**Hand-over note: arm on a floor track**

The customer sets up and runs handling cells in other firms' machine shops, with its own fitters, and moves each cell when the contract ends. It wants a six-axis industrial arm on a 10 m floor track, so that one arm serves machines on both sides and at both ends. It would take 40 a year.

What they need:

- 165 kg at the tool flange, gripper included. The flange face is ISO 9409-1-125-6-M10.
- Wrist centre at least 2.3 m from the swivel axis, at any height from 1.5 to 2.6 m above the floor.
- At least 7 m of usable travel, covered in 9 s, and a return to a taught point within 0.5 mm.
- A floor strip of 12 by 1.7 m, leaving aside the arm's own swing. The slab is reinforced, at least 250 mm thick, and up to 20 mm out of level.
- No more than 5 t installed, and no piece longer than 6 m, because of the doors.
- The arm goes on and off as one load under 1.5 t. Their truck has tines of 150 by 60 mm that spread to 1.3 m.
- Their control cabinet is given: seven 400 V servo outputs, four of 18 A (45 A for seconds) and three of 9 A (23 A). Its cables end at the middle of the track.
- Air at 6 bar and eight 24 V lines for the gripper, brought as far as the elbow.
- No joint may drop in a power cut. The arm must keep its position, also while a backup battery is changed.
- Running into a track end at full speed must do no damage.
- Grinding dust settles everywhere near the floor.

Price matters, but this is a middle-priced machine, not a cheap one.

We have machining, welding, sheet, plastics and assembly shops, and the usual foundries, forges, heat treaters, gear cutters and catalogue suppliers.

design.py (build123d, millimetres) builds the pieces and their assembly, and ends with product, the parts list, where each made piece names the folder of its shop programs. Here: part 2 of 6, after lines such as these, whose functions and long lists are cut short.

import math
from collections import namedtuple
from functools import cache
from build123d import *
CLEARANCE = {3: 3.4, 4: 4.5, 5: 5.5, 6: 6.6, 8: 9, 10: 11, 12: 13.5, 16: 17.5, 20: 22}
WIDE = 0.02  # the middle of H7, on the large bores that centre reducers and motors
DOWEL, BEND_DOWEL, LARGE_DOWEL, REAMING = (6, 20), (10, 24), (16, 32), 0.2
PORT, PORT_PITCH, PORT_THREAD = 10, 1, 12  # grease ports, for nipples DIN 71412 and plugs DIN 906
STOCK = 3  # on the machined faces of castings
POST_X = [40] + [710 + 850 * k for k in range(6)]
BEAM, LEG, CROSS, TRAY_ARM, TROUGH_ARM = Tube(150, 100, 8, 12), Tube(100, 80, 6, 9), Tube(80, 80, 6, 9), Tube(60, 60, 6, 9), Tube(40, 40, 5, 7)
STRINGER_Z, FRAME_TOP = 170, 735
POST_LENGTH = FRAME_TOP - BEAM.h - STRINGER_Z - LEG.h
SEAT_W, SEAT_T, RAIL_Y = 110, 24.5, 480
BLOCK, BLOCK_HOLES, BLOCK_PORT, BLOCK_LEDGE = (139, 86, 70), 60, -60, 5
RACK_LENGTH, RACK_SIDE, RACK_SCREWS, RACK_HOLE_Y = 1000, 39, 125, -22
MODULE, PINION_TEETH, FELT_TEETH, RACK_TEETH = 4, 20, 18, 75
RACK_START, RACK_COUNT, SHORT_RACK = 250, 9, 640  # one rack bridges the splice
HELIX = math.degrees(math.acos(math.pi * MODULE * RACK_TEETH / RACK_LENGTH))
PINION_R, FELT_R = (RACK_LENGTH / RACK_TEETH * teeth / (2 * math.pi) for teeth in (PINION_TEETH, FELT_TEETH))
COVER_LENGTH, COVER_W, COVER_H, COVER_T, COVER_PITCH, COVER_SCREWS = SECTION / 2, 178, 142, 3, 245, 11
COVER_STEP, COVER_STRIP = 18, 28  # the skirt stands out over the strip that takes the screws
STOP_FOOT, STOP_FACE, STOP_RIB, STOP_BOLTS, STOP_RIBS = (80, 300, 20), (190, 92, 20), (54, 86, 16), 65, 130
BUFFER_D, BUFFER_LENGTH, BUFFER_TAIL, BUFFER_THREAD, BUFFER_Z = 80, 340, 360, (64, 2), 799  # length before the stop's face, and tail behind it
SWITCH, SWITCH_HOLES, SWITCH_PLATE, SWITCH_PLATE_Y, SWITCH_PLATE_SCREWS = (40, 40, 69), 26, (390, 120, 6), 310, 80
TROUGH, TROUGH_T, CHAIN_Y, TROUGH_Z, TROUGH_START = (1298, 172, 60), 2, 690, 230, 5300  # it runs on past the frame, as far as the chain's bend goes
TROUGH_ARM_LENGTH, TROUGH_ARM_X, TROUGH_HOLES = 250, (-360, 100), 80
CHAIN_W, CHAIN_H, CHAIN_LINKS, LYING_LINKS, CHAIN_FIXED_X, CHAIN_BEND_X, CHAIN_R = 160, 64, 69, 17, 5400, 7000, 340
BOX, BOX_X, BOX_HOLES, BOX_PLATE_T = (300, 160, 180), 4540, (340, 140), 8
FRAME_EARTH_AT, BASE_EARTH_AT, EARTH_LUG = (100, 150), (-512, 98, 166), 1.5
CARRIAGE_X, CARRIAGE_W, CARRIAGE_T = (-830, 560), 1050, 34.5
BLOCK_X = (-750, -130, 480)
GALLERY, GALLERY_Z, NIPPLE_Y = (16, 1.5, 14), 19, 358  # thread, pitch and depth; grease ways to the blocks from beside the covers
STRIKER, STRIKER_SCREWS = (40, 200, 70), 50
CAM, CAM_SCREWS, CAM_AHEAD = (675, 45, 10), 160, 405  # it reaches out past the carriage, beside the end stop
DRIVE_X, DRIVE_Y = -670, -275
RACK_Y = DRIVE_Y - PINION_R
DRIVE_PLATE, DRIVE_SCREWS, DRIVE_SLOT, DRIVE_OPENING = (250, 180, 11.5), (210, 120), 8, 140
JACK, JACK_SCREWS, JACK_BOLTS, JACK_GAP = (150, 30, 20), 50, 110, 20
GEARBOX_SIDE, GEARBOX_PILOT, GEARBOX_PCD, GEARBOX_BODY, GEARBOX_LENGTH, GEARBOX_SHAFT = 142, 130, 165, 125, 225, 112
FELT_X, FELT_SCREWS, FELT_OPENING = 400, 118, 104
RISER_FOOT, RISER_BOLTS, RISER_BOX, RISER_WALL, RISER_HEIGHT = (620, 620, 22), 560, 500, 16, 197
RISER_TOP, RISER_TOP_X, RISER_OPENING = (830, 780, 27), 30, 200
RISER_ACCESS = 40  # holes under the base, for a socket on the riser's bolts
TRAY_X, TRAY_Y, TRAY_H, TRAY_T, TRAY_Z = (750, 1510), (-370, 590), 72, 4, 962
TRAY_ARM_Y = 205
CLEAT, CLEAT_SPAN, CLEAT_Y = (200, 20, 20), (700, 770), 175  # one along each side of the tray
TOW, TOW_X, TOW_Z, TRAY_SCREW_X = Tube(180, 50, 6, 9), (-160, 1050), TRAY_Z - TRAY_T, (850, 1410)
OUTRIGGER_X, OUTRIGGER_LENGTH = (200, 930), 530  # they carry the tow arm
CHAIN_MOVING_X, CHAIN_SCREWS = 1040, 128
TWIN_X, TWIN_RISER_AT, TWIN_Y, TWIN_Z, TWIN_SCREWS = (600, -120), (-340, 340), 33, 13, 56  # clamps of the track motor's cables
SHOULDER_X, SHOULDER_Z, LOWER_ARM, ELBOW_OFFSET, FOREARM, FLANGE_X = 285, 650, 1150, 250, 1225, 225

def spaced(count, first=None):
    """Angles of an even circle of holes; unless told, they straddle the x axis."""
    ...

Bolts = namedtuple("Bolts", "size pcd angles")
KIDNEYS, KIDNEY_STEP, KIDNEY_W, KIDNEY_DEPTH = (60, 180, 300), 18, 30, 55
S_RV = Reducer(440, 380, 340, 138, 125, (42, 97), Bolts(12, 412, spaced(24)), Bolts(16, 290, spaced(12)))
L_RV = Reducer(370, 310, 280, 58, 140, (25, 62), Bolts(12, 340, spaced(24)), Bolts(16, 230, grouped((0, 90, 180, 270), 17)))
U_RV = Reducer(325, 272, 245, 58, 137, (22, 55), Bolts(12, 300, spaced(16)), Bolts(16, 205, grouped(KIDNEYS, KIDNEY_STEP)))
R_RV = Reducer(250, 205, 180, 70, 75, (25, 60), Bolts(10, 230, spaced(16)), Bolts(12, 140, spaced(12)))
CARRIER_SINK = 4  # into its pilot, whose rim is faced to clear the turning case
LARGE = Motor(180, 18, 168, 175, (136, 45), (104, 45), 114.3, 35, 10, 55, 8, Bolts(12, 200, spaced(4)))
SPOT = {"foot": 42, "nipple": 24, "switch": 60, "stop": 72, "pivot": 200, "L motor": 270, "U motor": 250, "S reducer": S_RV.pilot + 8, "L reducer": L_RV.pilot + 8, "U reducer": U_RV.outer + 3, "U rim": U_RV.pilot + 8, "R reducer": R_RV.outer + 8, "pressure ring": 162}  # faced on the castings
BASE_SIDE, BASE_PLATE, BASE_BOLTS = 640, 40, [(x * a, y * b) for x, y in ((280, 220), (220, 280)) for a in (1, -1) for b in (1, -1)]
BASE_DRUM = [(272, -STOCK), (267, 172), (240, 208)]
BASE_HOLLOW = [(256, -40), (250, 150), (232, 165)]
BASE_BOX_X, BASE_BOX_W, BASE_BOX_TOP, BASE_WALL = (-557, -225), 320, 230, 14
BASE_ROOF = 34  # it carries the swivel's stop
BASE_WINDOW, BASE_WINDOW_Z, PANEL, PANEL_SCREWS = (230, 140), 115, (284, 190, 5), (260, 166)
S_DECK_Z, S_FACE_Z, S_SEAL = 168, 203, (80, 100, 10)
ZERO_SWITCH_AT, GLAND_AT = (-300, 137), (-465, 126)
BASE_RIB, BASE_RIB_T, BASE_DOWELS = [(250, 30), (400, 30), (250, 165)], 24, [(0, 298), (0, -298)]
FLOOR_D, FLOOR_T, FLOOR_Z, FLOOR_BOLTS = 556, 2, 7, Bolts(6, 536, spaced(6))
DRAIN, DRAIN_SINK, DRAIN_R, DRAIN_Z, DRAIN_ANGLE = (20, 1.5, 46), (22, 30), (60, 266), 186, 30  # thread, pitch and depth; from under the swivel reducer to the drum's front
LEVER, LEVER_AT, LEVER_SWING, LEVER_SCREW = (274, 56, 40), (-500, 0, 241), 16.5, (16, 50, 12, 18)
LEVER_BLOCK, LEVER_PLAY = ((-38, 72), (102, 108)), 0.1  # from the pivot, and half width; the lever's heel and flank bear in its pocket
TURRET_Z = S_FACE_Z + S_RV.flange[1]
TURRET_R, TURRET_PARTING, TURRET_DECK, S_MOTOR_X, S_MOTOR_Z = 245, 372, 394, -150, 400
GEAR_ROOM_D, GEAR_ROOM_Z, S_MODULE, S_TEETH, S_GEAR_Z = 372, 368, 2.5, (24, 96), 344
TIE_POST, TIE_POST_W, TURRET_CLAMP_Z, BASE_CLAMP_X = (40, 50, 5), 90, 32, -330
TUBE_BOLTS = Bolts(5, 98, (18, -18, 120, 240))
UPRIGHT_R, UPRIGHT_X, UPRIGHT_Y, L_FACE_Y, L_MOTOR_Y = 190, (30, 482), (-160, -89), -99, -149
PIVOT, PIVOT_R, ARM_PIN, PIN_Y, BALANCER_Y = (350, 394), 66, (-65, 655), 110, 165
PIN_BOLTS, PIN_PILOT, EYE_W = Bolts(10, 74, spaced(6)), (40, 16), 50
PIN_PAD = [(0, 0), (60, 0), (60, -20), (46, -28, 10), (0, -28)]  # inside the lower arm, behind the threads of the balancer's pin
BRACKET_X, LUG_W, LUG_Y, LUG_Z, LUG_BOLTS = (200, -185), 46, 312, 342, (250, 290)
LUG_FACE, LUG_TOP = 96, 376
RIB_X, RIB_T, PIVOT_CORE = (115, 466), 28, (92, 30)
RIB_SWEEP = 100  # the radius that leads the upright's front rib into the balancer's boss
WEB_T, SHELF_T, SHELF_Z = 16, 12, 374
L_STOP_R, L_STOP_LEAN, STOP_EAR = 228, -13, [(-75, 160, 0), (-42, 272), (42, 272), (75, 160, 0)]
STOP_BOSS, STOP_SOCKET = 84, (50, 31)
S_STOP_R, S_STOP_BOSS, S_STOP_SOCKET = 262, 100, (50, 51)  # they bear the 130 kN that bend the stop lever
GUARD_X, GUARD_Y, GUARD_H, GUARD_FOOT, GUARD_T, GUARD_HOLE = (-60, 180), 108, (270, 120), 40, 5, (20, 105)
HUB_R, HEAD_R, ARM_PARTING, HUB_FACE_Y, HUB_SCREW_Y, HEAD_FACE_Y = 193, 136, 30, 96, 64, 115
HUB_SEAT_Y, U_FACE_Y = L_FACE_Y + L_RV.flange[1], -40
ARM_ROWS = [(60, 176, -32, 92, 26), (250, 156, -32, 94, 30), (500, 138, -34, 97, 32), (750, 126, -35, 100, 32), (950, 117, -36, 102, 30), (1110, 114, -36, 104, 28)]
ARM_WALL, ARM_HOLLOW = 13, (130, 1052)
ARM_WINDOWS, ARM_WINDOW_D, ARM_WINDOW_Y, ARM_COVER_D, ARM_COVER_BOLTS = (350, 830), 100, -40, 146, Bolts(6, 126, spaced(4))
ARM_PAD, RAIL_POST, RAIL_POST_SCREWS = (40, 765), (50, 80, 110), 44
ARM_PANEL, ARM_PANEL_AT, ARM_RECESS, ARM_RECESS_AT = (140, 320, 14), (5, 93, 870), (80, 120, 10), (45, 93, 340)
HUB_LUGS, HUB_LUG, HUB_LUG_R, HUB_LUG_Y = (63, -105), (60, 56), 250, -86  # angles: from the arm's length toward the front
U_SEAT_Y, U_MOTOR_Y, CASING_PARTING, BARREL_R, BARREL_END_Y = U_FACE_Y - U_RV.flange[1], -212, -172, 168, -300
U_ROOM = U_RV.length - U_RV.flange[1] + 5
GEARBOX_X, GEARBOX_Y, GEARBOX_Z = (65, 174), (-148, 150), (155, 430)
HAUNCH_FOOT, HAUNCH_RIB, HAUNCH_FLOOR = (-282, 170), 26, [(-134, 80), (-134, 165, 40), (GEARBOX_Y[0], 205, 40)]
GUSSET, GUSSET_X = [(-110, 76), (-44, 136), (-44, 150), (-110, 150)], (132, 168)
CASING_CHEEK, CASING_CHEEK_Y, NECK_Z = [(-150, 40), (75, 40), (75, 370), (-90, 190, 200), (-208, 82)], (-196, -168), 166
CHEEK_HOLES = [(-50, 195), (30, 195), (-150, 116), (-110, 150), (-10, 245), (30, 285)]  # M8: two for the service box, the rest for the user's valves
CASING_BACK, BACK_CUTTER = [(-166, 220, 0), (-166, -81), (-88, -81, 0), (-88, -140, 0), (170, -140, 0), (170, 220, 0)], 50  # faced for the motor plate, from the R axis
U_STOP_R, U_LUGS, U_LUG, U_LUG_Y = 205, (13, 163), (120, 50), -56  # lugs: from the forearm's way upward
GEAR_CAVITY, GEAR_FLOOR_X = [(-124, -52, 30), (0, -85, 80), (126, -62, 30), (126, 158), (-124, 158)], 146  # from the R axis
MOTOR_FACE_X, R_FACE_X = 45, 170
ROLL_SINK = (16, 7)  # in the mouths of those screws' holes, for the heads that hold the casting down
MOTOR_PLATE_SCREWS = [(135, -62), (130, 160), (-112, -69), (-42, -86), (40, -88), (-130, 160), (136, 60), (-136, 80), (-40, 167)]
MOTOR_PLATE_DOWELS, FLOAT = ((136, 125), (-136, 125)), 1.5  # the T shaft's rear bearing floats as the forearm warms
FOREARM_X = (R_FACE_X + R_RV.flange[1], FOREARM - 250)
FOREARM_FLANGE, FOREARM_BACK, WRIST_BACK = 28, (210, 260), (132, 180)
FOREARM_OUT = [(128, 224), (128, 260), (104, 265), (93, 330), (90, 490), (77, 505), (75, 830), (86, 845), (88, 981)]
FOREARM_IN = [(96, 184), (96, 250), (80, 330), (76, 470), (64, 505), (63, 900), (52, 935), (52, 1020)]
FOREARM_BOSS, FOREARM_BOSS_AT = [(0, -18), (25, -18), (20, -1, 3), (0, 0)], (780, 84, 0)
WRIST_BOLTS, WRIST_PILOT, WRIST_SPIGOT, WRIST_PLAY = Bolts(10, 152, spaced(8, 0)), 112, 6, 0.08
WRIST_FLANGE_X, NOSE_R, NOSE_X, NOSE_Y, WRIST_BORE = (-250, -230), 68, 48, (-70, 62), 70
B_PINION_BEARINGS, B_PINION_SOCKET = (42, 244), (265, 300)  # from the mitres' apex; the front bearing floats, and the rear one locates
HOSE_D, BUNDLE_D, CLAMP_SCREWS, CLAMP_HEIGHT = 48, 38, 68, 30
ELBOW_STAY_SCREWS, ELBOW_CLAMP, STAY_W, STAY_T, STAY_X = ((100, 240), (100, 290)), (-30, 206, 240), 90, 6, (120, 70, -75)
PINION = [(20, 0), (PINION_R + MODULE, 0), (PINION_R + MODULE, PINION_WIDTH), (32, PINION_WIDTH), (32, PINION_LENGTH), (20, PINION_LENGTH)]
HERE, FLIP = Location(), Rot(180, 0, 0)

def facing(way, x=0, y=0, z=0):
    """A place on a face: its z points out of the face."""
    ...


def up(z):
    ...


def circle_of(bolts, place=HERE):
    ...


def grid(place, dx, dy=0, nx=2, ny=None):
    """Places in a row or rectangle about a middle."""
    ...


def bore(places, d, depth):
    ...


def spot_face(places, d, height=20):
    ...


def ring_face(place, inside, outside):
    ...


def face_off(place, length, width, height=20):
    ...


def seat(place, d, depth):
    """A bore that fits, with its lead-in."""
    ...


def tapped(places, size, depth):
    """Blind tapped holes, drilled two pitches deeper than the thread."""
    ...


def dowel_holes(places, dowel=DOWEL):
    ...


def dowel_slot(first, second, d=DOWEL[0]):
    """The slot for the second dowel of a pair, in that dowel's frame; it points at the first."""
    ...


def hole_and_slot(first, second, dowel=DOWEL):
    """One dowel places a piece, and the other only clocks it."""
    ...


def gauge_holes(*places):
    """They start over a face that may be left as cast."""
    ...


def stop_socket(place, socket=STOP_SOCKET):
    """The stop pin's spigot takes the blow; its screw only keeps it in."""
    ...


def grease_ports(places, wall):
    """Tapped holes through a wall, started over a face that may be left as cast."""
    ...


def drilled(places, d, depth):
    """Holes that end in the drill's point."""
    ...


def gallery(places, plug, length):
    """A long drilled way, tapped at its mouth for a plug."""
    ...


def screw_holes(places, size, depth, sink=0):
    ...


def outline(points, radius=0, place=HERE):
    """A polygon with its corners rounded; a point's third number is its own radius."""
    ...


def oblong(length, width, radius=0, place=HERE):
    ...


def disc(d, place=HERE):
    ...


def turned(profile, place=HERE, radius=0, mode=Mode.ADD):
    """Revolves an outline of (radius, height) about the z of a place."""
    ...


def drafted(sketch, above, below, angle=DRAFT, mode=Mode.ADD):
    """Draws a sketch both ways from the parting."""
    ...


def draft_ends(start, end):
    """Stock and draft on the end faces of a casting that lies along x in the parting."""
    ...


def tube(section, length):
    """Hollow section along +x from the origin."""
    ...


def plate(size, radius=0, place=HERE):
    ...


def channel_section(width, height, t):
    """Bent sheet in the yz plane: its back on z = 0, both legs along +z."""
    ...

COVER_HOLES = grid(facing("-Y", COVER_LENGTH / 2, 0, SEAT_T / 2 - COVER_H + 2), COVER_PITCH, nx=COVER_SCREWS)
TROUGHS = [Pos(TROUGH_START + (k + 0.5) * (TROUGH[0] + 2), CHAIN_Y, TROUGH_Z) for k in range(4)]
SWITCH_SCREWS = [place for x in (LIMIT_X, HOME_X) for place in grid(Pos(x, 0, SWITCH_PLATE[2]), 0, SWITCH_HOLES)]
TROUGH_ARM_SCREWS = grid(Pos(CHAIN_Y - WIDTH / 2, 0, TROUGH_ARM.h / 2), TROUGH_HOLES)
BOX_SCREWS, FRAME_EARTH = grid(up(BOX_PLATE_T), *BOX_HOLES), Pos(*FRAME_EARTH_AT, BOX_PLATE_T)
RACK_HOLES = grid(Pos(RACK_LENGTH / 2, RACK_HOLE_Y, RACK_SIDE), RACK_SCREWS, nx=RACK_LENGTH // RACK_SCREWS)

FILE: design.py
def rack(length):
    """Its pitch line is the x axis and its teeth point along +y; a gap starts at the origin."""
    lean, slope = math.cos(math.radians(HELIX)), math.tan(math.radians(20))
    half = lambda y: (math.pi * MODULE / 4 + y * slope) / lean
    run = Vector(-math.tan(math.radians(HELIX)), 0, 1) * RACK_SIDE
    gap = outline([(hand * half(y), y) for hand, y in ((-1, MODULE + 1), (-1, -1.25 * MODULE), (1, -1.25 * MODULE), (1, MODULE + 1))])
    with BuildPart() as part:
        plate((length, RACK_SIDE, RACK_SIDE), 0, Pos(length / 2, MODULE - RACK_SIDE / 2, 0))
        with Locations([(k * RACK_LENGTH / RACK_TEETH, 0, 0) for k in range(length * RACK_TEETH // RACK_LENGTH + 2)]):
            add(Solid.extrude(gap.face(), run), mode=Mode.SUBTRACT)
        screw_holes(RACK_HOLES[:length // RACK_SCREWS], 10, RACK_SIDE, 11)
    return part.part


def make_rack():
    return rack(RACK_LENGTH)


def make_short_rack():
    return rack(SHORT_RACK)


def make_rail_cover():
    """Its folds lie along x; the roof runs toward +y, and the skirt hangs down and steps in to the screws."""
    t, out, step = COVER_T, -COVER_STEP, COVER_STRIP - COVER_H
    outside = [(COVER_W, 0), (out, 0, 2 * t), (out, step, 2 * t), (0, step, t), (0, -COVER_H)]
    inside = [(t, -COVER_H), (t, step + t, 2 * t), (out + t, step + t, t), (out + t, -t, t), (COVER_W, -t)]
    with BuildPart() as part:
        extrude(outline(outside + inside, place=facing("+X")), COVER_LENGTH)
        screw_holes(COVER_HOLES, 6, COVER_T)
    return part.part


def make_cover_end():
    with BuildPart() as part:
        plate((COVER_W + COVER_STEP, COVER_H, COVER_T), 2 * COVER_T)
    return part.part


def make_stop_foot():
    with BuildPart() as part:
        plate(STOP_FOOT, 5)
        screw_holes(grid(up(STOP_FOOT[2]), 0, STOP_BOLTS, ny=4), 16, STOP_FOOT[2])
    return part.part


BUFFER_SEAT = Pos(0, BUFFER_Z - FRAME_TOP - STOP_FOOT[2] - STOP_FACE[1] / 2, STOP_FACE[2])


def make_stop_face():
    """Its thread is cut once the stop is welded."""
    with BuildPart() as part:
        plate(STOP_FACE, 4)
        bore(BUFFER_SEAT, BUFFER_THREAD[0], STOP_FACE[2])
    return part.part


def make_stop_rib():
    length, height, thick = STOP_RIB
    with BuildPart() as part:
        extrude(outline([(0, 0), (0, height), (-length + 14, height, 4), (-length, 0)]), thick)
    return part.part


def make_switch_plate():
    top = SWITCH_PLATE[2]
    with BuildPart() as part:
        plate(SWITCH_PLATE, 6, Pos(SWITCH_PLATE[0] / 2, 0, 0))
        screw_holes(grid(Pos(POST_X[0], 0, top), 0, SWITCH_PLATE_SCREWS), 8, top)
        bore(SWITCH_SCREWS, 5, top)
    return part.part


def make_trough_arm():
    with BuildPart() as part:
        add(tube(TROUGH_ARM, TROUGH_ARM_LENGTH))
        bore(TROUGH_ARM_SCREWS, 6, TROUGH_ARM.wall)
    return part.part


TROUGH_SCREWS = [place for x in TROUGH_ARM_X for place in grid(Pos(x, 0, TROUGH_T), 0, TROUGH_HOLES)]


def make_chain_trough():
    with BuildPart() as part:
        extrude(channel_section(*TROUGH[1:], TROUGH_T), TROUGH[0] / 2, both=True)
        screw_holes(TROUGH_SCREWS, 6, TROUGH_T)
        screw_holes(grid(Pos(CHAIN_FIXED_X - 20 - TROUGHS[0].position.X, 0, TROUGH_T), 0, CHAIN_SCREWS), 6, TROUGH_T)
    return part.part


def make_box_plate():
    with BuildPart() as part:
        plate((BOX_HOLES[0] + 40, POST_LENGTH, BOX_PLATE_T), 3)
        bore(BOX_SCREWS, 8, BOX_PLATE_T)
        bore(FRAME_EARTH, 6, BOX_PLATE_T)
    return part.part


# ================================================================ track: carriage
BLOCK_SEATS = [Pos(x, side * RAIL_Y, 0) for x in BLOCK_X for side in (-1, 1)]
STRIKER_SEATS = [Pos(CARRIAGE_X[0] + STRIKER[0] / 2, 0, 0), Pos(CARRIAGE_X[1] - STRIKER[0] / 2, 0, 0)]
CAM_SEATS = [Pos(x, SWITCH_PLATE_Y, 0) * Rot(0, 0, turn) * Pos((CAM[0] - CAM_AHEAD) / 2, 0, 0) for x, turn in zip(CARRIAGE_X, (0, 180))]
DRIVE_SEAT = Pos(DRIVE_X, DRIVE_Y, 0)
JACK_SEAT = DRIVE_SEAT * Pos(0, DRIVE_PLATE[1] / 2 + JACK_GAP + JACK[1] / 2, 0)
FELT_SEAT = Pos(FELT_X, RACK_Y + FELT_R, 0)
GEARBOX_BOLTS = Bolts(10, GEARBOX_PCD, spaced(4))
TWIN_RISER_SEAT = Pos(*TWIN_RISER_AT) * Rot(0, 0, -90) * FLIP
RISER_SEATS = grid(HERE, RISER_BOLTS / 3, RISER_BOLTS, nx=4)
RISER_DOWELS = grid(HERE, RISER_BOLTS)
BLOCK_PORTS = [place * Pos(BLOCK_PORT, 0, BLOCK_LEDGE) * FLIP for place in BLOCK_SEATS]
GALLERIES = [facing(way, x + BLOCK_PORT, side * CARRIAGE_W / 2, GALLERY_Z) for x in BLOCK_X for way, side in (("-Y", -1), ("+Y", 1))]
BLOCK_NIPPLES = [Pos(x + BLOCK_PORT, side * NIPPLE_Y, CARRIAGE_T) for x in BLOCK_X for side in (-1, 1)]
# The blocks on the rack's side lie against their ledge's shoulder; the others have play
BLOCK_LEDGES = [(Pos(sum(CARRIAGE_X) / 2, side * (RAIL_Y + 2 - play), BLOCK_LEDGE) * FLIP, CARRIAGE_X[1] - CARRIAGE_X[0], BLOCK[1] + 4) for side, play in ((-1, 0), (1, 1))]


def make_carriage_plate():
    top = up(CARRIAGE_T)
    with BuildPart() as part:
        plate((CARRIAGE_X[1] - CARRIAGE_X[0], CARRIAGE_W, CARRIAGE_T), 10, Pos(sum(CARRIAGE_X) / 2, 0, 0))
        for place in BLOCK_SEATS:
            screw_holes(grid(place * top, BLOCK_HOLES, BLOCK_HOLES), 10, CARRIAGE_T, 11)
        for place in STRIKER_SEATS:
            screw_holes(grid(place * top, 0, STRIKER_SCREWS, ny=4), 16, CARRIAGE_T, 17)
        for place in CAM_SEATS:
            screw_holes(grid(place * top, CAM_SCREWS), 8, CARRIAGE_T, 9)
        bore(DRIVE_SEAT * top, DRIVE_OPENING, CARRIAGE_T)
        bore(grid(DRIVE_SEAT * top, *DRIVE_SCREWS) + grid(JACK_SEAT * top, JACK_BOLTS), 12, CARRIAGE_T)
        bore(FELT_SEAT * top, FELT_OPENING, CARRIAGE_T)
        tapped(grid(FELT_SEAT * top, FELT_SCREWS), 6, 14)
        bore([place * top for place in RISER_SEATS], 16, CARRIAGE_T)
        dowel_holes([place * top for place in RISER_DOWELS], LARGE_DOWEL)
        for ledge in BLOCK_LEDGES:
            face_off(*ledge)
        gallery(GALLERIES, GALLERY, CARRIAGE_W / 2 - NIPPLE_Y)
        grease_ports(BLOCK_NIPPLES, CARRIAGE_T - GALLERY_Z)
        bore(BLOCK_PORTS, 5, GALLERY_Z - BLOCK_LEDGE)
    return part.part


def make_striker():
    with BuildPart() as part:
        plate(STRIKER)
        tapped(grid(up(STRIKER[2]), 0, STRIKER_SCREWS, ny=4), 16, 28)
    return part.part


def make_switch_cam():
    with BuildPart() as part:
        plate(CAM, 5, Pos(-CAM_AHEAD / 2, 0, 0))
        bore(grid(up(CAM[2]), CAM_SCREWS), 8, CAM[2])
    return part.part


def make_drive_plate():
    """Its slots let the jack screws set the pinion's backlash."""
    thick = DRIVE_PLATE[2]
    with BuildPart() as part:
        plate(DRIVE_PLATE, 8)
        seat(up(thick), GEARBOX_PILOT, thick)
        bore(circle_of(GEARBOX_BOLTS, up(thick)), 10, thick)
        with BuildSketch():
            with Locations(grid(HERE, *DRIVE_SCREWS)):
                SlotCenterToCenter(DRIVE_SLOT, CLEARANCE[12], rotation=90)
        extrude(amount=thick, mode=Mode.SUBTRACT)
    return part.part


JACK_HOLES = grid(facing("+Y", 0, JACK[1] / 2, JACK[2] / 2), JACK_SCREWS)


def make_jack_block():
    with BuildPart() as part:
        plate(JACK)
        screw_holes(grid(up(JACK[2]), JACK_BOLTS), 12, JACK[2])
        bore(JACK_HOLES, 10, JACK[1])
    return part.part


def make_riser_foot():
    first, second = each(RISER_DOWELS, FLIP)
    with BuildPart() as part:
        plate(RISER_FOOT, 10)
        bore(up(RISER_FOOT[2]), 2 * RISER_OPENING, RISER_FOOT[2])
        screw_holes([place * up(RISER_FOOT[2]) for place in RISER_SEATS], 16, RISER_FOOT[2])
        bore(first, LARGE_DOWEL[0], RISER_FOOT[2])
        extrude(second * dowel_slot(first, second, LARGE_DOWEL[0]), -RISER_FOOT[2], mode=Mode.SUBTRACT)
    return part.part


def make_riser_wall():
    """Four of them close the box, each butting on the next."""
    with BuildPart() as part:
        plate((RISER_BOX - RISER_WALL, RISER_HEIGHT, RISER_WALL))
    return part.part


def make_riser_top():
    thick = RISER_TOP[2]
    with BuildPart() as part:
        plate(RISER_TOP, 10, Pos(RISER_TOP_X, 0, 0))
        bore(up(thick), RISER_OPENING, thick)
        bore([Pos(x, y, thick) for x, y in BASE_BOLTS], 20, thick)
        bore([place * up(thick) for place in RISER_SEATS], RISER_ACCESS, thick)
        dowel_holes([Pos(*at, thick) for at in BASE_DOWELS], LARGE_DOWEL)
        tapped(grid(TWIN_RISER_SEAT, 0, TWIN_SCREWS), 6, 14)
    return part.part


TRAY_ARM_LENGTH = TRAY_X[1] - RISER_BOX / 2 - 60
TRAY_SCREWS = [Pos(x, side * TRAY_ARM_Y, 0) for side in (-1, 1) for x in TRAY_SCREW_X]
TRAY_ARM_SCREWS = [Pos(x - RISER_BOX / 2, 0, TRAY_ARM.h / 2) for x in TRAY_SCREW_X]
TOW_ARM_SCREWS = grid(Pos(CHAIN_MOVING_X - 20 - TOW_X[0], 0, TOW.h / 2), 0, CHAIN_SCREWS)
TOW_CLAMP_SCREWS = [place for x in TWIN_X for place in grid(Pos(x - TOW_X[0], TWIN_Y, TOW.h / 2), 0, TWIN_SCREWS)]


def make_tray_arm():
    with BuildPart() as part:
        add(tube(TRAY_ARM, TRAY_ARM_LENGTH))
        bore(TRAY_ARM_SCREWS, 6, TRAY_ARM.wall)
    return part.part


def make_outrigger():
    return tube(TRAY_ARM, OUTRIGGER_LENGTH)


def make_cable_tray():
    """A channel that lies back up across the tray arms; its back is z = 0."""
    with BuildPart() as part:
        section = Pos(sum(TRAY_X) / 2, TRAY_Y[0], 0) * Rot(0, 0, 90) * FLIP * channel_section(TRAY_X[1] - TRAY_X[0], TRAY_H, TRAY_T)
        extrude(section, TRAY_Y[1] - TRAY_Y[0])
        with Locations([(TRAY_X[0], side * TRAY_ARM_Y, 0) for side in (-1, 1)]):
            Box(30, TRAY_ARM.w + 4, 2 * TRAY_H, mode=Mode.SUBTRACT)
        screw_holes(TRAY_SCREWS, 6, TRAY_T)
    return part.part


def make_tray_cleat():
    with BuildPart() as part:
        plate(CLEAT)
    return part.part


def make_tow_arm():
    with BuildPart() as part:
        add(tube(TOW, TOW_X[1] - TOW_X[0]))
        bore(TOW_ARM_SCREWS + TOW_CLAMP_SCREWS, 6, TOW.wall)
    return part.part


def make_pinion():
    return keyed_gear(PINION, MODULE, PINION_TEETH, -HELIX)


# ================================================================ arm: castings
PANEL_FACE = facing("-X", BASE_BOX_X[0], 0, BASE_WINDOW_Z) * Rot(0, 0, 180)
S_FACE = facing("+Z", z=S_FACE_Z)
BASE_RIM = S_FACE * up(CARRIER_SINK)
BASE_CLAMP = Pos(BASE_CLAMP_X, 0, BASE_WALL) * Rot(0, 0, 90)
BASE_EARTH = facing("-X", *BASE_EARTH_AT)
ZERO_SWITCH = facing("+Z", *ZERO_SWITCH_AT, BASE_BOX_TOP - 2)
GLAND = facing("+Z", *GLAND_AT, BASE_BOX_TOP - 2)
FLOOR_SEAT, LEVER_SEAT = facing("-Z", z=FLOOR_Z), Pos(*LEVER_AT)
DRAIN_INLET, DRAIN_PORT = (Rot(0, 0, DRAIN_ANGLE) * place for place in (Pos(DRAIN_R[0], 0, S_FACE_Z), facing("+X", DRAIN_R[1], 0, DRAIN_Z)))
LEVER_SINK = LEVER_SCREW[1] - LEVER[2] - 0.5
BASE_CLAMP_SCREWS = grid(BASE_CLAMP * up(-BASE_WALL) * FLIP, CLAMP_SCREWS)


@cache
def base_form():
    """The base as it leaves the sand, before its core is taken out."""
    rear, front = BASE_BOX_X[0] - STOCK, BASE_BOX_X[1]
    with BuildPart() as form:
        drafted(oblong(front - rear + 20, BASE_BOX_W + 12, 12, Pos((front + rear - 20) / 2, 0, -STOCK)), BASE_BOX_TOP + STOCK, 0)
        fillet(form.faces().sort_by(Axis.Z)[-1].edges(), 5)
        drafted(oblong(100, BASE_BOX_W + 12, 0, Pos(front, 0, -STOCK)), BASE_DRUM[1][1] + 10, 0)
        face_off(facing("-X", rear), 600, 600, 40)
        turned([(0, -STOCK), (*BASE_DRUM[0], 0), *BASE_DRUM[1:], (0, BASE_DRUM[-1][1])], radius=25)
        with BuildPart() as foot:
            drafted(oblong(BASE_SIDE, BASE_SIDE, 75, up(-STOCK)), BASE_PLATE + 2 + STOCK, 0)
            fillet(foot.faces().sort_by(Axis.Z)[-1].edges(), 8)
        with BuildPart(mode=Mode.PRIVATE) as rib:
            drafted(oblong(900, BASE_RIB_T), 170, 0)
            extrude(outline(BASE_RIB, place=facing("-Y")), BASE_RIB_T, both=True, mode=Mode.INTERSECT)
        with Locations([Rot(0, 0, angle) for angle in spaced(4)]):
            add(rib.part)
        drafted(outline([*LEVER_BLOCK, *((x, -y) for x, y in LEVER_BLOCK[::-1])], 12, LEVER_SEAT * up(-20)), 20 + LEVER[2], 0)
        drafted(LEVER_SEAT * up(LEVER[2]) * lever_pocket(STOCK), 0, LEVER[2] - STOCK, mode=Mode.SUBTRACT)
    return form.part


def lever_pocket(stock=0):
    """From the pivot: round behind the lever's heel, and opening by its swing to both sides."""
    r, mouth = LEVER[1] / 2 + LEVER_PLAY - stock, LEVER_BLOCK[1][0] + 24
    apex = -r / math.sin(math.radians(LEVER_SWING))
    half = (mouth - apex) * math.tan(math.radians(LEVER_SWING))
    return outline([(apex, 0, r), (mouth, -half), (mouth, half)], 12)


@cache
def base_room():
    """The hollow under the deck and in the connector box"""
    rear, ceiling = BASE_BOX_X[0] + BASE_WALL + 6, BASE_BOX_TOP - BASE_ROOF
    with BuildPart() as room:
        turned([(0, -40), (*BASE_HOLLOW[0], 0), *BASE_HOLLOW[1:], (45, S_DECK_Z - STOCK, 0), (44, 240, 0), (0, 240)], radius=12)
        extrude(oblong(BASE_BOX_W - 2 * BASE_WALL, ceiling - BASE_WALL, 16, facing("+X", rear, 0, (ceiling + BASE_WALL) / 2)), -264 - rear)
        extrude(oblong(*BASE_WINDOW, 20, PANEL_FACE * up(20)), -60)
        extrude(oblong(BASE_WINDOW[0], 130, 20, facing("+X", -300, 0, 82)), 110)
        extrude(oblong(80, 26, 12, Pos(0, 27, 0) * BASE_EARTH), -22, mode=Mode.SUBTRACT)  # a lug behind the window for the earth screw
    return room.part


def make_base():
    with BuildPart() as part:
        add(base_form())
        add(base_room(), mode=Mode.SUBTRACT)
        face_off(facing("-Z"), 1400, 800)
        spot_face(facing("-Z", z=S_DECK_Z), S_RV.hub)
        spot_face(BASE_RIM, SPOT["S reducer"])
        seat(BASE_RIM, S_RV.hub + WIDE, CARRIER_SINK)
        seat(S_FACE, S_SEAL[1], S_SEAL[2])
        screw_holes(circle_of(S_RV.hub_bolts, S_FACE), 16, S_FACE_Z - S_DECK_Z)
        feet = [Pos(x, y, BASE_PLATE) for x, y in BASE_BOLTS]
        spot_face(feet, SPOT["foot"])
        screw_holes(feet, 20, BASE_PLATE)
        face_off(PANEL_FACE, 600, 600)
        tapped(grid(PANEL_FACE, PANEL_SCREWS[0] / 2, PANEL_SCREWS[1], nx=3), 6, 13)
        screw_holes(BASE_CLAMP_SCREWS, 6, BASE_WALL, 7)
        tapped(BASE_EARTH, 6, 12)
        hole_and_slot(*(Pos(*at) * FLIP for at in BASE_DOWELS), LARGE_DOWEL)
        spot_face(FLOOR_SEAT, FLOOR_D + 4)
        tapped(circle_of(FLOOR_BOLTS, FLOOR_SEAT), 6, 12)
        gallery([DRAIN_PORT], DRAIN, DRAIN_R[1] - DRAIN_R[0])
        drilled([DRAIN_PORT], *DRAIN_SINK)
        bore(DRAIN_INLET, PORT, S_FACE_Z - DRAIN_Z)
        extrude(LEVER_SEAT * lever_pocket(), LEVER[2], mode=Mode.SUBTRACT)
        bore(LEVER_SEAT, LEVER_SCREW[0], LEVER_SINK)
        tapped(LEVER_SEAT * up(-LEVER_SINK), LEVER_SCREW[2], 22)
        spot_face(ZERO_SWITCH, SPOT["switch"])
        tapped(grid(ZERO_SWITCH, 0, SWITCH_HOLES), 5, 10)
        spot_face(GLAND, SPOT["nipple"])
        bore(GLAND, 10, BASE_ROOF + 2)
    return part.part


TURRET_SEAT = facing("-Z", z=TURRET_Z)
S_MOTOR_SEAT = facing("+Z", S_MOTOR_X, 0, S_MOTOR_Z)
L_FACE = facing("+Y", SHOULDER_X, L_FACE_Y, SHOULDER_Z)
L_MOTOR_SEAT = facing("-Y", SHOULDER_X, L_MOTOR_Y, SHOULDER_Z)
EAR = Pos(SHOULDER_X, SHOULDER_Z) * Rot(0, 0, -L_STOP_LEAN)
L_STOP_SEAT = Pos(SHOULDER_X, 0, SHOULDER_Z) * Rot(0, L_STOP_LEAN, 0) * facing("+Y", 0, L_FACE_Y - 2, L_STOP_R)
S_STOP_SEAT = facing("-Z", S_STOP_R, 0, TURRET_Z)
L_GAUGE = Rot(0, 86, 0)
TURRET_GAUGE = Pos(SHOULDER_X, 0, SHOULDER_Z) * L_GAUGE * Pos(0, L_FACE_Y - 20, UPRIGHT_R)
PIVOT_SEAT = facing("+Y", PIVOT[0], PIN_Y, PIVOT[1])
LUG_SEATS = [facing("+X", x - WEB_T / 2, side * sum(LUG_BOLTS) / 2, LUG_Z) for x in BRACKET_X for side in (1, -1)]
TURRET_GATE = facing("-Y", BRACKET_X[0] - WEB_T / 2 + STOCK - LUG_W / 2, 2 - LUG_Y, LUG_Z)
S_NIPPLE, S_PLUG = facing("+Z", -20, -140, TURRET_DECK - 2), facing("+Z", 120, 50, TURRET_DECK)
GUARD_SEAT = Pos(0, GUARD_Y, TURRET_DECK - 2)
GUARD_PAD = (GUARD_X[1] - GUARD_X[0] + 30, GUARD_FOOT + 6, 11, Pos(sum(GUARD_X) / 2, GUARD_FOOT / 2, 0))
GUARD_SCREWS = grid(Pos(sum(GUARD_X) / 2 - 20, 26, 0), 130)

@cache
def turret_form():
    """A disc, an upright for the shoulder, a boss for the balancer and lugs for the shipping brackets."""
    parting, low, under = TURRET_PARTING, TURRET_Z - STOCK, 350
    with BuildPart() as form:
        with BuildSketch(Plane.XZ):
            with BuildLine():
                crown = CenterArc((SHOULDER_X, SHOULDER_Z), UPRIGHT_R, 2, 163)
                Polyline(crown @ 1, (UPRIGHT_X[0], parting), (UPRIGHT_X[0] + 2, under), (UPRIGHT_X[1] - 25, under), (UPRIGHT_X[1], parting), crown @ 0)
            make_face()
            add(outline(STOP_EAR, 36, EAR))
        extrude(amount=200)
        drafted(oblong(1200, UPRIGHT_Y[1] - UPRIGHT_Y[0], 0, Pos(0, sum(UPRIGHT_Y) / 2, parting)), 600, 80, 1.05, Mode.INTERSECT)
        fillet([e for e in form.faces().filter_by(lambda f: f.normal_at().Y < -0.9).sort_by(Axis.Z)[-1].edges() if e.center().Z > parting + 1], 9)
        for x in RIB_X:  # ribs beside the shoulder motor
            with BuildPart():
                drafted(oblong(RIB_T, 120, 10, Pos(x, -160, parting)), 300, 0, 1.4)
                extrude(outline([(-110, parting), (-225, parting), (-140, 660), (-110, 660)], place=facing("+X")), 600, mode=Mode.INTERSECT)
        turned([(0, low), (223, low), (225, under - 8, 10), (TURRET_R - 0.5, under + 12, 8), (TURRET_R, parting), (TURRET_R - 1, TURRET_DECK, 15), (0, TURRET_DECK)])
        drafted(outline([(120, -150), (PIVOT[0], -150), (PIVOT[0], 92), (120, 170)], 20, up(parting)), 18, 14)
        with BuildPart():
            with BuildSketch(Plane.XZ.offset(-200)):
                with BuildLine():
                    crown = CenterArc(PIVOT, PIVOT_R, 3, 174)
                    belly = ThreePointArc((PIVOT[0] - PIVOT_R - 1, parting), (PIVOT[0], PIVOT[1] - PIVOT_R - 8), (PIVOT[0] + PIVOT_R + 1, parting))
                    Line(crown @ 1, belly @ 0)
                    Line(belly @ 1, crown @ 0)
                make_face()
            extrude(amount=400)
            near, far = PIN_Y + STOCK + 2, UPRIGHT_Y[0]
            drafted(oblong(1200, near - far, 0, Pos(0, (near + far) / 2, parting)), 120, 80, 1.05, Mode.INTERSECT)
        for x in BRACKET_X:
            drafted(oblong(LUG_W, 2 * LUG_Y, 8, Pos(x - WEB_T / 2 + STOCK - LUG_W / 2, 0, parting)), LUG_TOP - parting, 58, 1.05)
        drafted(oblong(LARGE.side + 12, LARGE.side + 12, 20, Pos(S_MOTOR_X, 0, parting)), S_MOTOR_Z + STOCK - parting, 8)
        drafted(disc(126, up(parting)), S_MOTOR_Z + STOCK - parting, 0)
        drafted(disc(S_STOP_BOSS, Pos(S_STOP_R, 0, parting)), 0, parting - low)
        drafted(oblong(S_STOP_BOSS, S_STOP_BOSS - 10, 0, Pos(S_STOP_R - S_STOP_BOSS / 2, 0, parting)), 0, parting - low)
        drafted(disc(S_STOP_SOCKET[0] - 2 * STOCK, Pos(S_STOP_R, 0, low)), S_STOP_SOCKET[1], 0, mode=Mode.SUBTRACT)
        turned([(0, low), (GEAR_ROOM_D / 2 + 1, low), (GEAR_ROOM_D / 2 - 1, GEAR_ROOM_Z, 4), (0, GEAR_ROOM_Z)], mode=Mode.SUBTRACT)
    return form.part


@cache
def turret_room():
    """The pockets in the upright's far side and the hollow in the balancer's boss"""
    floor, (rear, front), (wide, narrow) = facing("-Y", 0, UPRIGHT_Y[1] - 24, 0), RIB_X, PIVOT_CORE
    with BuildPart() as room:
        extrude(outline([(rear + 18, TURRET_DECK + 2), (240, TURRET_DECK + 2), (260, 378), (front - 18, 378, RIB_SWEEP), (front - 18, 600), (370, 505), (200, 505), (rear + 18, 590)], 10, floor), 60)
        extrude(outline([(56, TURRET_DECK + 2), (rear - 18, TURRET_DECK + 2), (rear - 18, 490), (75, 490)], 8, floor), 60)
        fillet(room.edges().group_by(Axis.Y)[-1], 5)
        turned([(0, 45), (narrow / 2, 45), (narrow / 2, -32), (wide / 2, -32, 10), (wide / 2, -285), (0, -285)], PIVOT_SEAT)
        turned([(0, -45), (LARGE.pilot / 2 - 5, -45, 5), (LARGE.pilot / 2 - 4, 2), (SPOT["L motor"] / 2 + 4, 2, 2), (SPOT["L motor"] / 2 + 8, 24), (0, 24)], L_MOTOR_SEAT)
    return room.part


def make_turret():
    with BuildPart() as part:
        add(turret_form())
        add(turret_room(), mode=Mode.SUBTRACT)
        spot_face(TURRET_SEAT, 2 * TURRET_R)
        seat(TURRET_SEAT, S_RV.pilot + WIDE, 26)
        tapped(circle_of(S_RV.case_bolts, TURRET_SEAT), 12, 24)
        spot_face(S_MOTOR_SEAT, 280)
        spot_face(up(S_MOTOR_Z), 140)
        extrude(GUARD_SEAT * oblong(*GUARD_PAD), 10, mode=Mode.SUBTRACT)
        tapped([GUARD_SEAT * place for place in GUARD_SCREWS], 6, 13)
        seat(S_MOTOR_SEAT, LARGE.pilot + WIDE, 40)
        tapped(circle_of(LARGE.bolts, S_MOTOR_SEAT), 12, 21)
        seat(up(S_MOTOR_Z), S_SEAL[0], 40)
        tapped(circle_of(TUBE_BOLTS, up(S_MOTOR_Z)), 5, 14)
        spot_face(S_NIPPLE, SPOT["nipple"])
        grease_ports([S_NIPPLE, S_PLUG], 30)
        spot_face(L_FACE * up(4), SPOT["L reducer"])
        seat(L_FACE * up(4), L_RV.hub + WIDE, 4)
        spot_face(L_MOTOR_SEAT, SPOT["L motor"])
        seat(L_MOTOR_SEAT, LARGE.pilot + WIDE, 60)
        screw_holes(circle_of(L_RV.hub_bolts, L_MOTOR_SEAT), 16, 60, 17)
        tapped(circle_of(LARGE.bolts, L_MOTOR_SEAT), 12, 21)
        spot_face(S_STOP_SEAT, S_STOP_BOSS + 20)
        stop_socket(L_STOP_SEAT)
        stop_socket(S_STOP_SEAT, S_STOP_SOCKET)
        gauge_holes(TURRET_GAUGE)
        spot_face(PIVOT_SEAT, SPOT["pivot"])
        face_off(TURRET_GATE, 80, 80)
        seat(PIVOT_SEAT, *PIN_PILOT)
        tapped(circle_of(PIN_BOLTS, PIVOT_SEAT), 10, 20)
        for lug in LUG_SEATS:
            with BuildSketch(Pos(lug.position + (10, 0))):
                SlotCenterToCenter(LUG_FACE, 20, rotation=90)
            extrude(amount=LUG_TOP - LUG_Z, both=True, mode=Mode.SUBTRACT)
            tapped(grid(lug, LUG_BOLTS[1] - LUG_BOLTS[0]), 16, 28)
    return part.part


HUB_SEAT = facing("-Y", 0, HUB_SEAT_Y, 0)
HEAD_SEAT = facing("-Y", 0, U_FACE_Y, LOWER_ARM)
HEAD_RIM = HEAD_SEAT * up(CARRIER_SINK)
HEAD_FACE = facing("+Y", 0, HEAD_FACE_Y, LOWER_ARM)
KIDNEY_FLOOR = HEAD_FACE * up(-KIDNEY_DEPTH)
ARM_PIN_SEAT = facing("+Y", ARM_PIN[0], PIN_Y, ARM_PIN[1])
ARM_PAD_SEAT = facing("+Y", ARM_PAD[0], PIN_Y, ARM_PAD[1])
ARM_COVER_SEATS = [facing("-Y", 0, ARM_WINDOW_Y, z) for z in ARM_WINDOWS]
L_NIPPLE = facing("+Y", -75, HUB_FACE_Y + 8, -40)
U_STOP_SEAT = facing("-Y", 0, ARM_WINDOW_Y, LOWER_ARM - U_STOP_R)
ARM_GAUGES = L_GAUGE * Pos(0, -20, HUB_R - 1), facing("-X", 1 - HEAD_R, -20, LOWER_ARM)
ARM_PLUGS = [facing("-Z", 0, 60, 1 - HUB_R), facing("+Z", 0, 10, LOWER_ARM + HEAD_R - 1)]


def arm_section(z, half, far, near, radius, wall=0):
    """Across the lower arm: both halves lean in from the parting."""
    half, far, near, lean = half - wall, far + wall, near - wall, math.tan(math.radians(4))
    side = [(half - lean * (ARM_PARTING - far), far), (half, ARM_PARTING, 0), (half - lean * (near - ARM_PARTING), near)]
    return outline(side + [(-x, *rest) for x, *rest in side[::-1]], radius - wall, up(z))


@cache
def lower_arm_form():
    across = facing("+Y")
    with BuildPart() as form:
        loft([arm_section(*row) for row in ARM_ROWS])
        turned([(0, HUB_SEAT_Y - STOCK), (HUB_R - 2, HUB_SEAT_Y - STOCK), (HUB_R, ARM_PARTING), (HUB_R - 2, HUB_FACE_Y, 9), (152, HUB_FACE_Y, 4), (144, HUB_FACE_Y + 10, 8), (0, HUB_FACE_Y + 10)], across)
        turned([(0, U_FACE_Y - 6), (HEAD_R - 2, U_FACE_Y - 6, 3), (HEAD_R, ARM_PARTING), (HEAD_R - 2, HEAD_FACE_Y, 12), (0, HEAD_FACE_Y)], up(LOWER_ARM) * across)
        turned([(0, -60), (60, -60), (53, STOCK), (0, STOCK)], ARM_PIN_SEAT)
        drafted(oblong(RAIL_POST[0] + 24, RAIL_POST[1] + 24, 14, ARM_PAD_SEAT * up(-20)), 20 + STOCK, 0, 10)
        drafted(oblong(*ARM_PANEL[:2], 16, facing("+Y", *ARM_PANEL_AT)), ARM_PANEL[2], 0, 10)
        drafted(oblong(*ARM_RECESS[:2], 12, facing("+Y", *ARM_RECESS_AT)), ARM_RECESS[2], 0, -30, Mode.SUBTRACT)
        for place in ARM_COVER_SEATS:
            turned([(0, -15), (ARM_COVER_D / 2 + 8, -15), (ARM_COVER_D / 2 + 1, STOCK), (0, STOCK)], place)
        for angle in HUB_LUGS:
            lug = Rot(0, angle, 0) * facing("+Y", 0, ARM_PARTING, 0)
            drafted(outline([(-54, -180), (54, -180), (32, -HUB_LUG_R - 1), (-32, -HUB_LUG_R - 1)], 10, lug), 12, 66)
            drafted(oblong(*HUB_LUG, 10, lug * Pos(0, HUB_LUG[1] / 2 - HUB_LUG_R, 0)), 0, ARM_PARTING - HUB_LUG_Y)
        turned([(0, -15), (STOP_BOSS / 2, -15), (SPOT["stop"] / 2 - 2, STOCK), (0, STOCK)], U_STOP_SEAT)
        for angle in KIDNEYS:
            loft([KIDNEY_FLOOR * up(STOCK) * kidney(angle, KIDNEY_W + 1), HEAD_FACE * kidney(angle, KIDNEY_W + 5)], ruled=True, mode=Mode.SUBTRACT)
    return form.part


@cache
def lower_arm_rooms():
    """The hollows in the shank, the hub and the head"""
    rows = [(ARM_HOLLOW[0], 167, *ARM_ROWS[1][2:]), *ARM_ROWS[2:4], (ARM_HOLLOW[1], 114, *ARM_ROWS[4][2:])]
    with BuildPart() as shank:
        loft([arm_section(*row, ARM_WALL) for row in rows])
        bore(HUB_SEAT, 2 * HUB_R - 10, 200)
        bore(HEAD_SEAT, 2 * HEAD_R - 18, 200)
        turned([(0, 0), (STOP_BOSS / 2, 0), (STOP_BOSS / 2 - 4, -42, 8), (14, -46), (12, -64), (0, -64)], U_STOP_SEAT, mode=Mode.SUBTRACT)
        turned(PIN_PAD, ARM_PIN_SEAT, mode=Mode.SUBTRACT)
        for place in ARM_COVER_SEATS:
            turned([(0, -40), (ARM_WINDOW_D / 2 + 2, -40), (ARM_WINDOW_D / 2 - 2, 45), (0, 45)], place)
    with BuildPart() as hub:
        turned([(0, 45), (L_RV.pilot / 2 - 8, 45), (L_RV.pilot / 2 - 4, STOCK), (L_RV.pilot / 2 - 6, -118, 12), (0, -118)], HUB_SEAT)
    with BuildPart() as head:
        turned([(0, 50), (80, 50), (84, 6), (77, -141, 6), (0, -141)], HEAD_SEAT)
    return shank.part, hub.part, head.part


def kidney(angle, width=KIDNEY_W):
    """The pocket round three of the elbow's screws."""
    with BuildSketch(mode=Mode.PRIVATE) as pocket:
        with BuildLine(mode=Mode.PRIVATE):
            middle = CenterArc((0, 0), U_RV.hub_bolts.pcd / 2, angle - KIDNEY_STEP, 2 * KIDNEY_STEP)
        SlotArc(middle, width)
    return pocket.sketch


def make_lower_arm():
    with BuildPart() as part:
        add(lower_arm_form())
        add(lower_arm_rooms(), mode=Mode.SUBTRACT)
        spot_face(HUB_SEAT, 2 * HUB_R + 2)
        seat(HUB_SEAT, L_RV.pilot + WIDE, 80)
        screw_holes(circle_of(L_RV.case_bolts, facing("+Y", 0, HUB_FACE_Y, 0)), 12, 150, HUB_FACE_Y - HUB_SCREW_Y)
        spot_face(HEAD_RIM, SPOT["U rim"])
        seat(HEAD_RIM, U_RV.hub + WIDE, CARRIER_SINK)
        for angle in KIDNEYS:
            extrude(KIDNEY_FLOOR * kidney(angle), STOCK, mode=Mode.SUBTRACT)
        screw_holes(circle_of(U_RV.hub_bolts, HEAD_FACE), 16, 170)
        spot_face(ARM_PIN_SEAT, 120)
        seat(ARM_PIN_SEAT, *PIN_PILOT)
        tapped(circle_of(PIN_BOLTS, ARM_PIN_SEAT), 10, 19)
        face_off(ARM_PAD_SEAT, 80, 110)
        tapped(grid(ARM_PAD_SEAT, 0, RAIL_POST_SCREWS), 8, 16)
        for place in ARM_COVER_SEATS:
            spot_face(place, ARM_COVER_D + 20)
            tapped(circle_of(ARM_COVER_BOLTS, place), 6, 11)
        spot_face(L_NIPPLE, SPOT["nipple"])
        grease_ports([L_NIPPLE, *ARM_PLUGS], 60)
        stop_socket(U_STOP_SEAT)
        gauge_holes(*ARM_GAUGES)
    return part.part


U_SEAT = facing("+Y", 0, U_SEAT_Y, 0)
U_MOTOR_SEAT = facing("-Y", 0, U_MOTOR_Y, 0)
STAY_SEATS = [facing("+Y", x, GEARBOX_Y[1], z) for x, z in ELBOW_STAY_SCREWS]
CHEEK_SEATS = [facing("-Y", x, CASING_CHEEK_Y[0], z) for x, z in CHEEK_HOLES]
R_NIPPLE = facing("+Y", 100, GEARBOX_Y[1], 335)
CASING_PLUGS = [facing("-Y", 122, GEARBOX_Y[0], 335), facing("-Z", 0, U_SEAT_Y - U_ROOM + 7, 1 - BARREL_R)]
BREATHER = facing("+X", GEARBOX_X[1], 95, 385)
CASING_GAUGES = facing("-X", -BARREL_R, -125), facing("+Z", 150, 0, GEARBOX_Z[1] + 2)


def on_roll_axis(x, way="+X"):
    return facing(way, x, 0, ELBOW_OFFSET)


RING_SEAT = on_roll_axis(GEAR_FLOOR_X + 2, "-X")


@cache
def casing_form():
    """A barrel round the elbow's reducer and motor, and over it the gearbox of the wrist drives."""
    parting, (rear, front), (low, high) = facing("-Y", 0, CASING_PARTING, 0), GEARBOX_X, GEARBOX_Z
    near, far, cheek = U_SEAT_Y + STOCK, CASING_PARTING - HAUNCH_FOOT[0], CASING_PARTING - CASING_CHEEK_Y[0]
    rear, front, high = rear - STOCK, front + 10, high + 6
    with BuildPart() as form:
        drafted(outline([(rear - 27, low, 0), (front, low - 30), (front, high), (rear - 27, high, 0)], 26, parting), 0, GEARBOX_Y[1] + STOCK - CASING_PARTING, 1.1)
        face_off(on_roll_axis(rear, "-X"), 600, 600, 60)
        fillet([e for e in form.faces().sort_by(Axis.Y)[-1].edges() if e.center().X > rear + 1], 10)
        foot = [(BARREL_R - 8, 10), (front, 100)]
        with BuildPart():
            drafted(outline([(rear, 0), *foot, (front, high, 26), (rear, high)], 0, parting), far, 0, 1.1)
            extrude(outline([(CASING_PARTING - 6, high), (*HAUNCH_FOOT, 60), (HAUNCH_FOOT[0] + 1, -50), (BARREL_END_Y, -50), (BARREL_END_Y, high)], place=facing("+X")), 300, mode=Mode.SUBTRACT)
        drafted(outline([(0, 0), *foot, (front, NECK_Z), (0, NECK_Z)], 0, parting), 0, U_SEAT_Y - 3 - CASING_PARTING, 1.1)
        with BuildPart():
            drafted(oblong(GUSSET_X[1] - GUSSET_X[0], 600, 0, parting * Pos(sum(GUSSET_X) / 2, 0, 0)), 0, 140)
            extrude(outline(GUSSET, place=facing("+X")), 300, mode=Mode.INTERSECT)
        drafted(outline(CASING_CHEEK, 0, parting), cheek, CASING_CHEEK_Y[1] - CASING_PARTING, 3)
        for angle in U_LUGS:
            drafted(oblong(*U_LUG, 10, parting * Rot(0, 0, angle) * Pos(U_STOP_R + 25 - U_LUG[0] / 2, 0, 0)), cheek + 6, U_LUG_Y - CASING_PARTING)
        turned([(0, -3), (BARREL_R - 3.5, -3), (BARREL_R + 2.5, 250), (0, 250)], U_SEAT, mode=Mode.SUBTRACT)  # the reducer's way in
        turned([(0, BARREL_END_Y), (BARREL_R - 3, BARREL_END_Y, 16), (BARREL_R, CASING_PARTING), (BARREL_R - 2, near), (0, near)], facing("+Y"))
        turned([(0, BARREL_END_Y), (146, BARREL_END_Y), (142, U_MOTOR_Y - STOCK, 10), (0, U_MOTOR_Y - STOCK)], facing("+Y"), mode=Mode.SUBTRACT)
    return form.part


@cache
def casing_rooms():
    """The hollows for the gears and the reducer, and the pocket between the haunch's ribs"""
    with BuildPart() as gears:
        extrude(outline(GEAR_CAVITY, 50, on_roll_axis(40)), GEAR_FLOOR_X - 40)
        fillet(gears.faces().sort_by(Axis.X)[-1].edges(), 12)
    with BuildPart() as reducer:
        turned([(0, STOCK), (U_RV.pilot / 2 - 3, STOCK), (U_RV.pilot / 2 - 5, -U_ROOM, 5), (0, -U_ROOM)], U_SEAT)
    with BuildPart() as pocket:
        side = [(BARREL_END_Y, HAUNCH_FLOOR[0][1]), *HAUNCH_FLOOR, (GEARBOX_Y[0], 470), (BARREL_END_Y, 470)]
        extrude(outline(side, 14, facing("+X", GEARBOX_X[0] + HAUNCH_RIB)), GEARBOX_X[1] - GEARBOX_X[0] - 2 * HAUNCH_RIB + 10)
        fillet([edge for face in pocket.faces().filter_by(Axis.X) for edge in face.edges()], 12)
        bore(facing("+Y"), 2 * BARREL_R + 2, 400)
    return gears.part, reducer.part, pocket.part


def make_elbow_casing():
    with BuildPart() as part:
        add(casing_form())
        add(casing_rooms(), mode=Mode.SUBTRACT)
        spot_face(U_SEAT, SPOT["U reducer"], STOCK)
        seat(U_SEAT, U_RV.pilot + WIDE, U_ROOM - 7)
        tapped(circle_of(U_RV.case_bolts, U_SEAT), 12, 26)
        spot_face(U_MOTOR_SEAT, SPOT["U motor"])
        seat(U_MOTOR_SEAT, LARGE.pilot + WIDE, 40)
        tapped(circle_of(LARGE.bolts, U_MOTOR_SEAT), 12, 20)
        face_off(facing("+Y", 120, GEARBOX_Y[1], 280), 200, 400)
        tapped(STAY_SEATS, 8, 16)
        spot_face(BREATHER, SPOT["foot"])
        grease_ports([R_NIPPLE, BREATHER, *CASING_PLUGS], 54)
        extrude(outline(CASING_BACK, BACK_CUTTER / 2, on_roll_axis(GEARBOX_X[0])), -STOCK, mode=Mode.SUBTRACT)
        bore(CHEEK_SEATS, 8, CASING_CHEEK_Y[1] - CASING_CHEEK_Y[0])
        gauge_holes(*CASING_GAUGES)
        tapped([on_roll_axis(GEARBOX_X[0]) * Pos(*at) * FLIP for at in MOTOR_PLATE_SCREWS], 8, 22)
        dowel_holes([on_roll_axis(GEARBOX_X[0]) * Pos(*at) * FLIP for at in MOTOR_PLATE_DOWELS])
        spot_face(on_roll_axis(GEARBOX_X[1]), SPOT["R reducer"])
        seat(on_roll_axis(GEARBOX_X[1]), R_RV.hub + WIDE, GEARBOX_X[1] - R_FACE_X)
        bore(on_roll_axis(R_FACE_X), R_RV.bore + 10, 30)
        screw_holes(circle_of(R_RV.hub_bolts, on_roll_axis(R_FACE_X)), 12, R_FACE_X - GEAR_FLOOR_X)
        drilled(circle_of(R_RV.hub_bolts, on_roll_axis(R_FACE_X)), *ROLL_SINK)
        spot_face(RING_SEAT, SPOT["pressure ring"])
    return part.part


@cache
def forearm_form():
    with BuildPart() as form:
        turned([(0, FOREARM_OUT[0][1]), *[(*p, 0) for p in FOREARM_OUT[:3]], *FOREARM_OUT[3:-1], (*FOREARM_OUT[-1], 0), (0, FOREARM_OUT[-1][1])], facing("+X"), 15)
        draft_ends(*FOREARM_X)
        turned(FOREARM_BOSS, facing("+Y", *FOREARM_BOSS_AT))
    return form.part


@cache
def forearm_room():
    with BuildPart() as room:
        turned([(0, FOREARM_IN[0][1]), *FOREARM_IN, (0, FOREARM_IN[-1][1])], facing("+X"))
    return room.part


FOREARM_ENDS = facing("-X", FOREARM_X[0]), facing("+X", FOREARM_X[1])
FOREARM_GAUGE = facing("+Z", FOREARM_X[0] + FOREARM_FLANGE / 2, 0, FOREARM_OUT[0][0])


def make_forearm():
    root, tip = FOREARM_ENDS
    with BuildPart() as part:
        add(forearm_form())
        add(forearm_room(), mode=Mode.SUBTRACT)
        spot_face([root, tip], 300)
        seat(root, R_RV.pilot, 14)
        ring_face(facing("+X", FOREARM_X[0] + FOREARM_FLANGE), *FOREARM_BACK)
        screw_holes(circle_of(R_RV.case_bolts, root), 10, FOREARM_FLANGE)
        seat(tip, WRIST_PILOT, 8)
        tapped(circle_of(WRIST_BOLTS, tip), 10, 23)
        tapped(facing("+Y", *FOREARM_BOSS_AT), 8, 12)
        gauge_holes(FOREARM_GAUGE)
    return part.part


NOSE_FACE, B_FACE, SLEEVE_SEAT = facing("+X", NOSE_X), facing("+Y", 0, NOSE_Y[1], 0), facing("-Y", 0, NOSE_Y[0], 0)
NOSE_PLUGS = [facing("+Z", z=NOSE_R), facing("-Z", z=-NOSE_R)]
NECK_BEARINGS = facing("-X", WRIST_FLANGE_X[0] - WRIST_SPIGOT), facing("+X", -B_PINION_BEARINGS[0])
B_GAUGE = Rot(0, -30, 0)
NOSE_GAUGE = B_GAUGE * Pos(0, 20, NOSE_R)
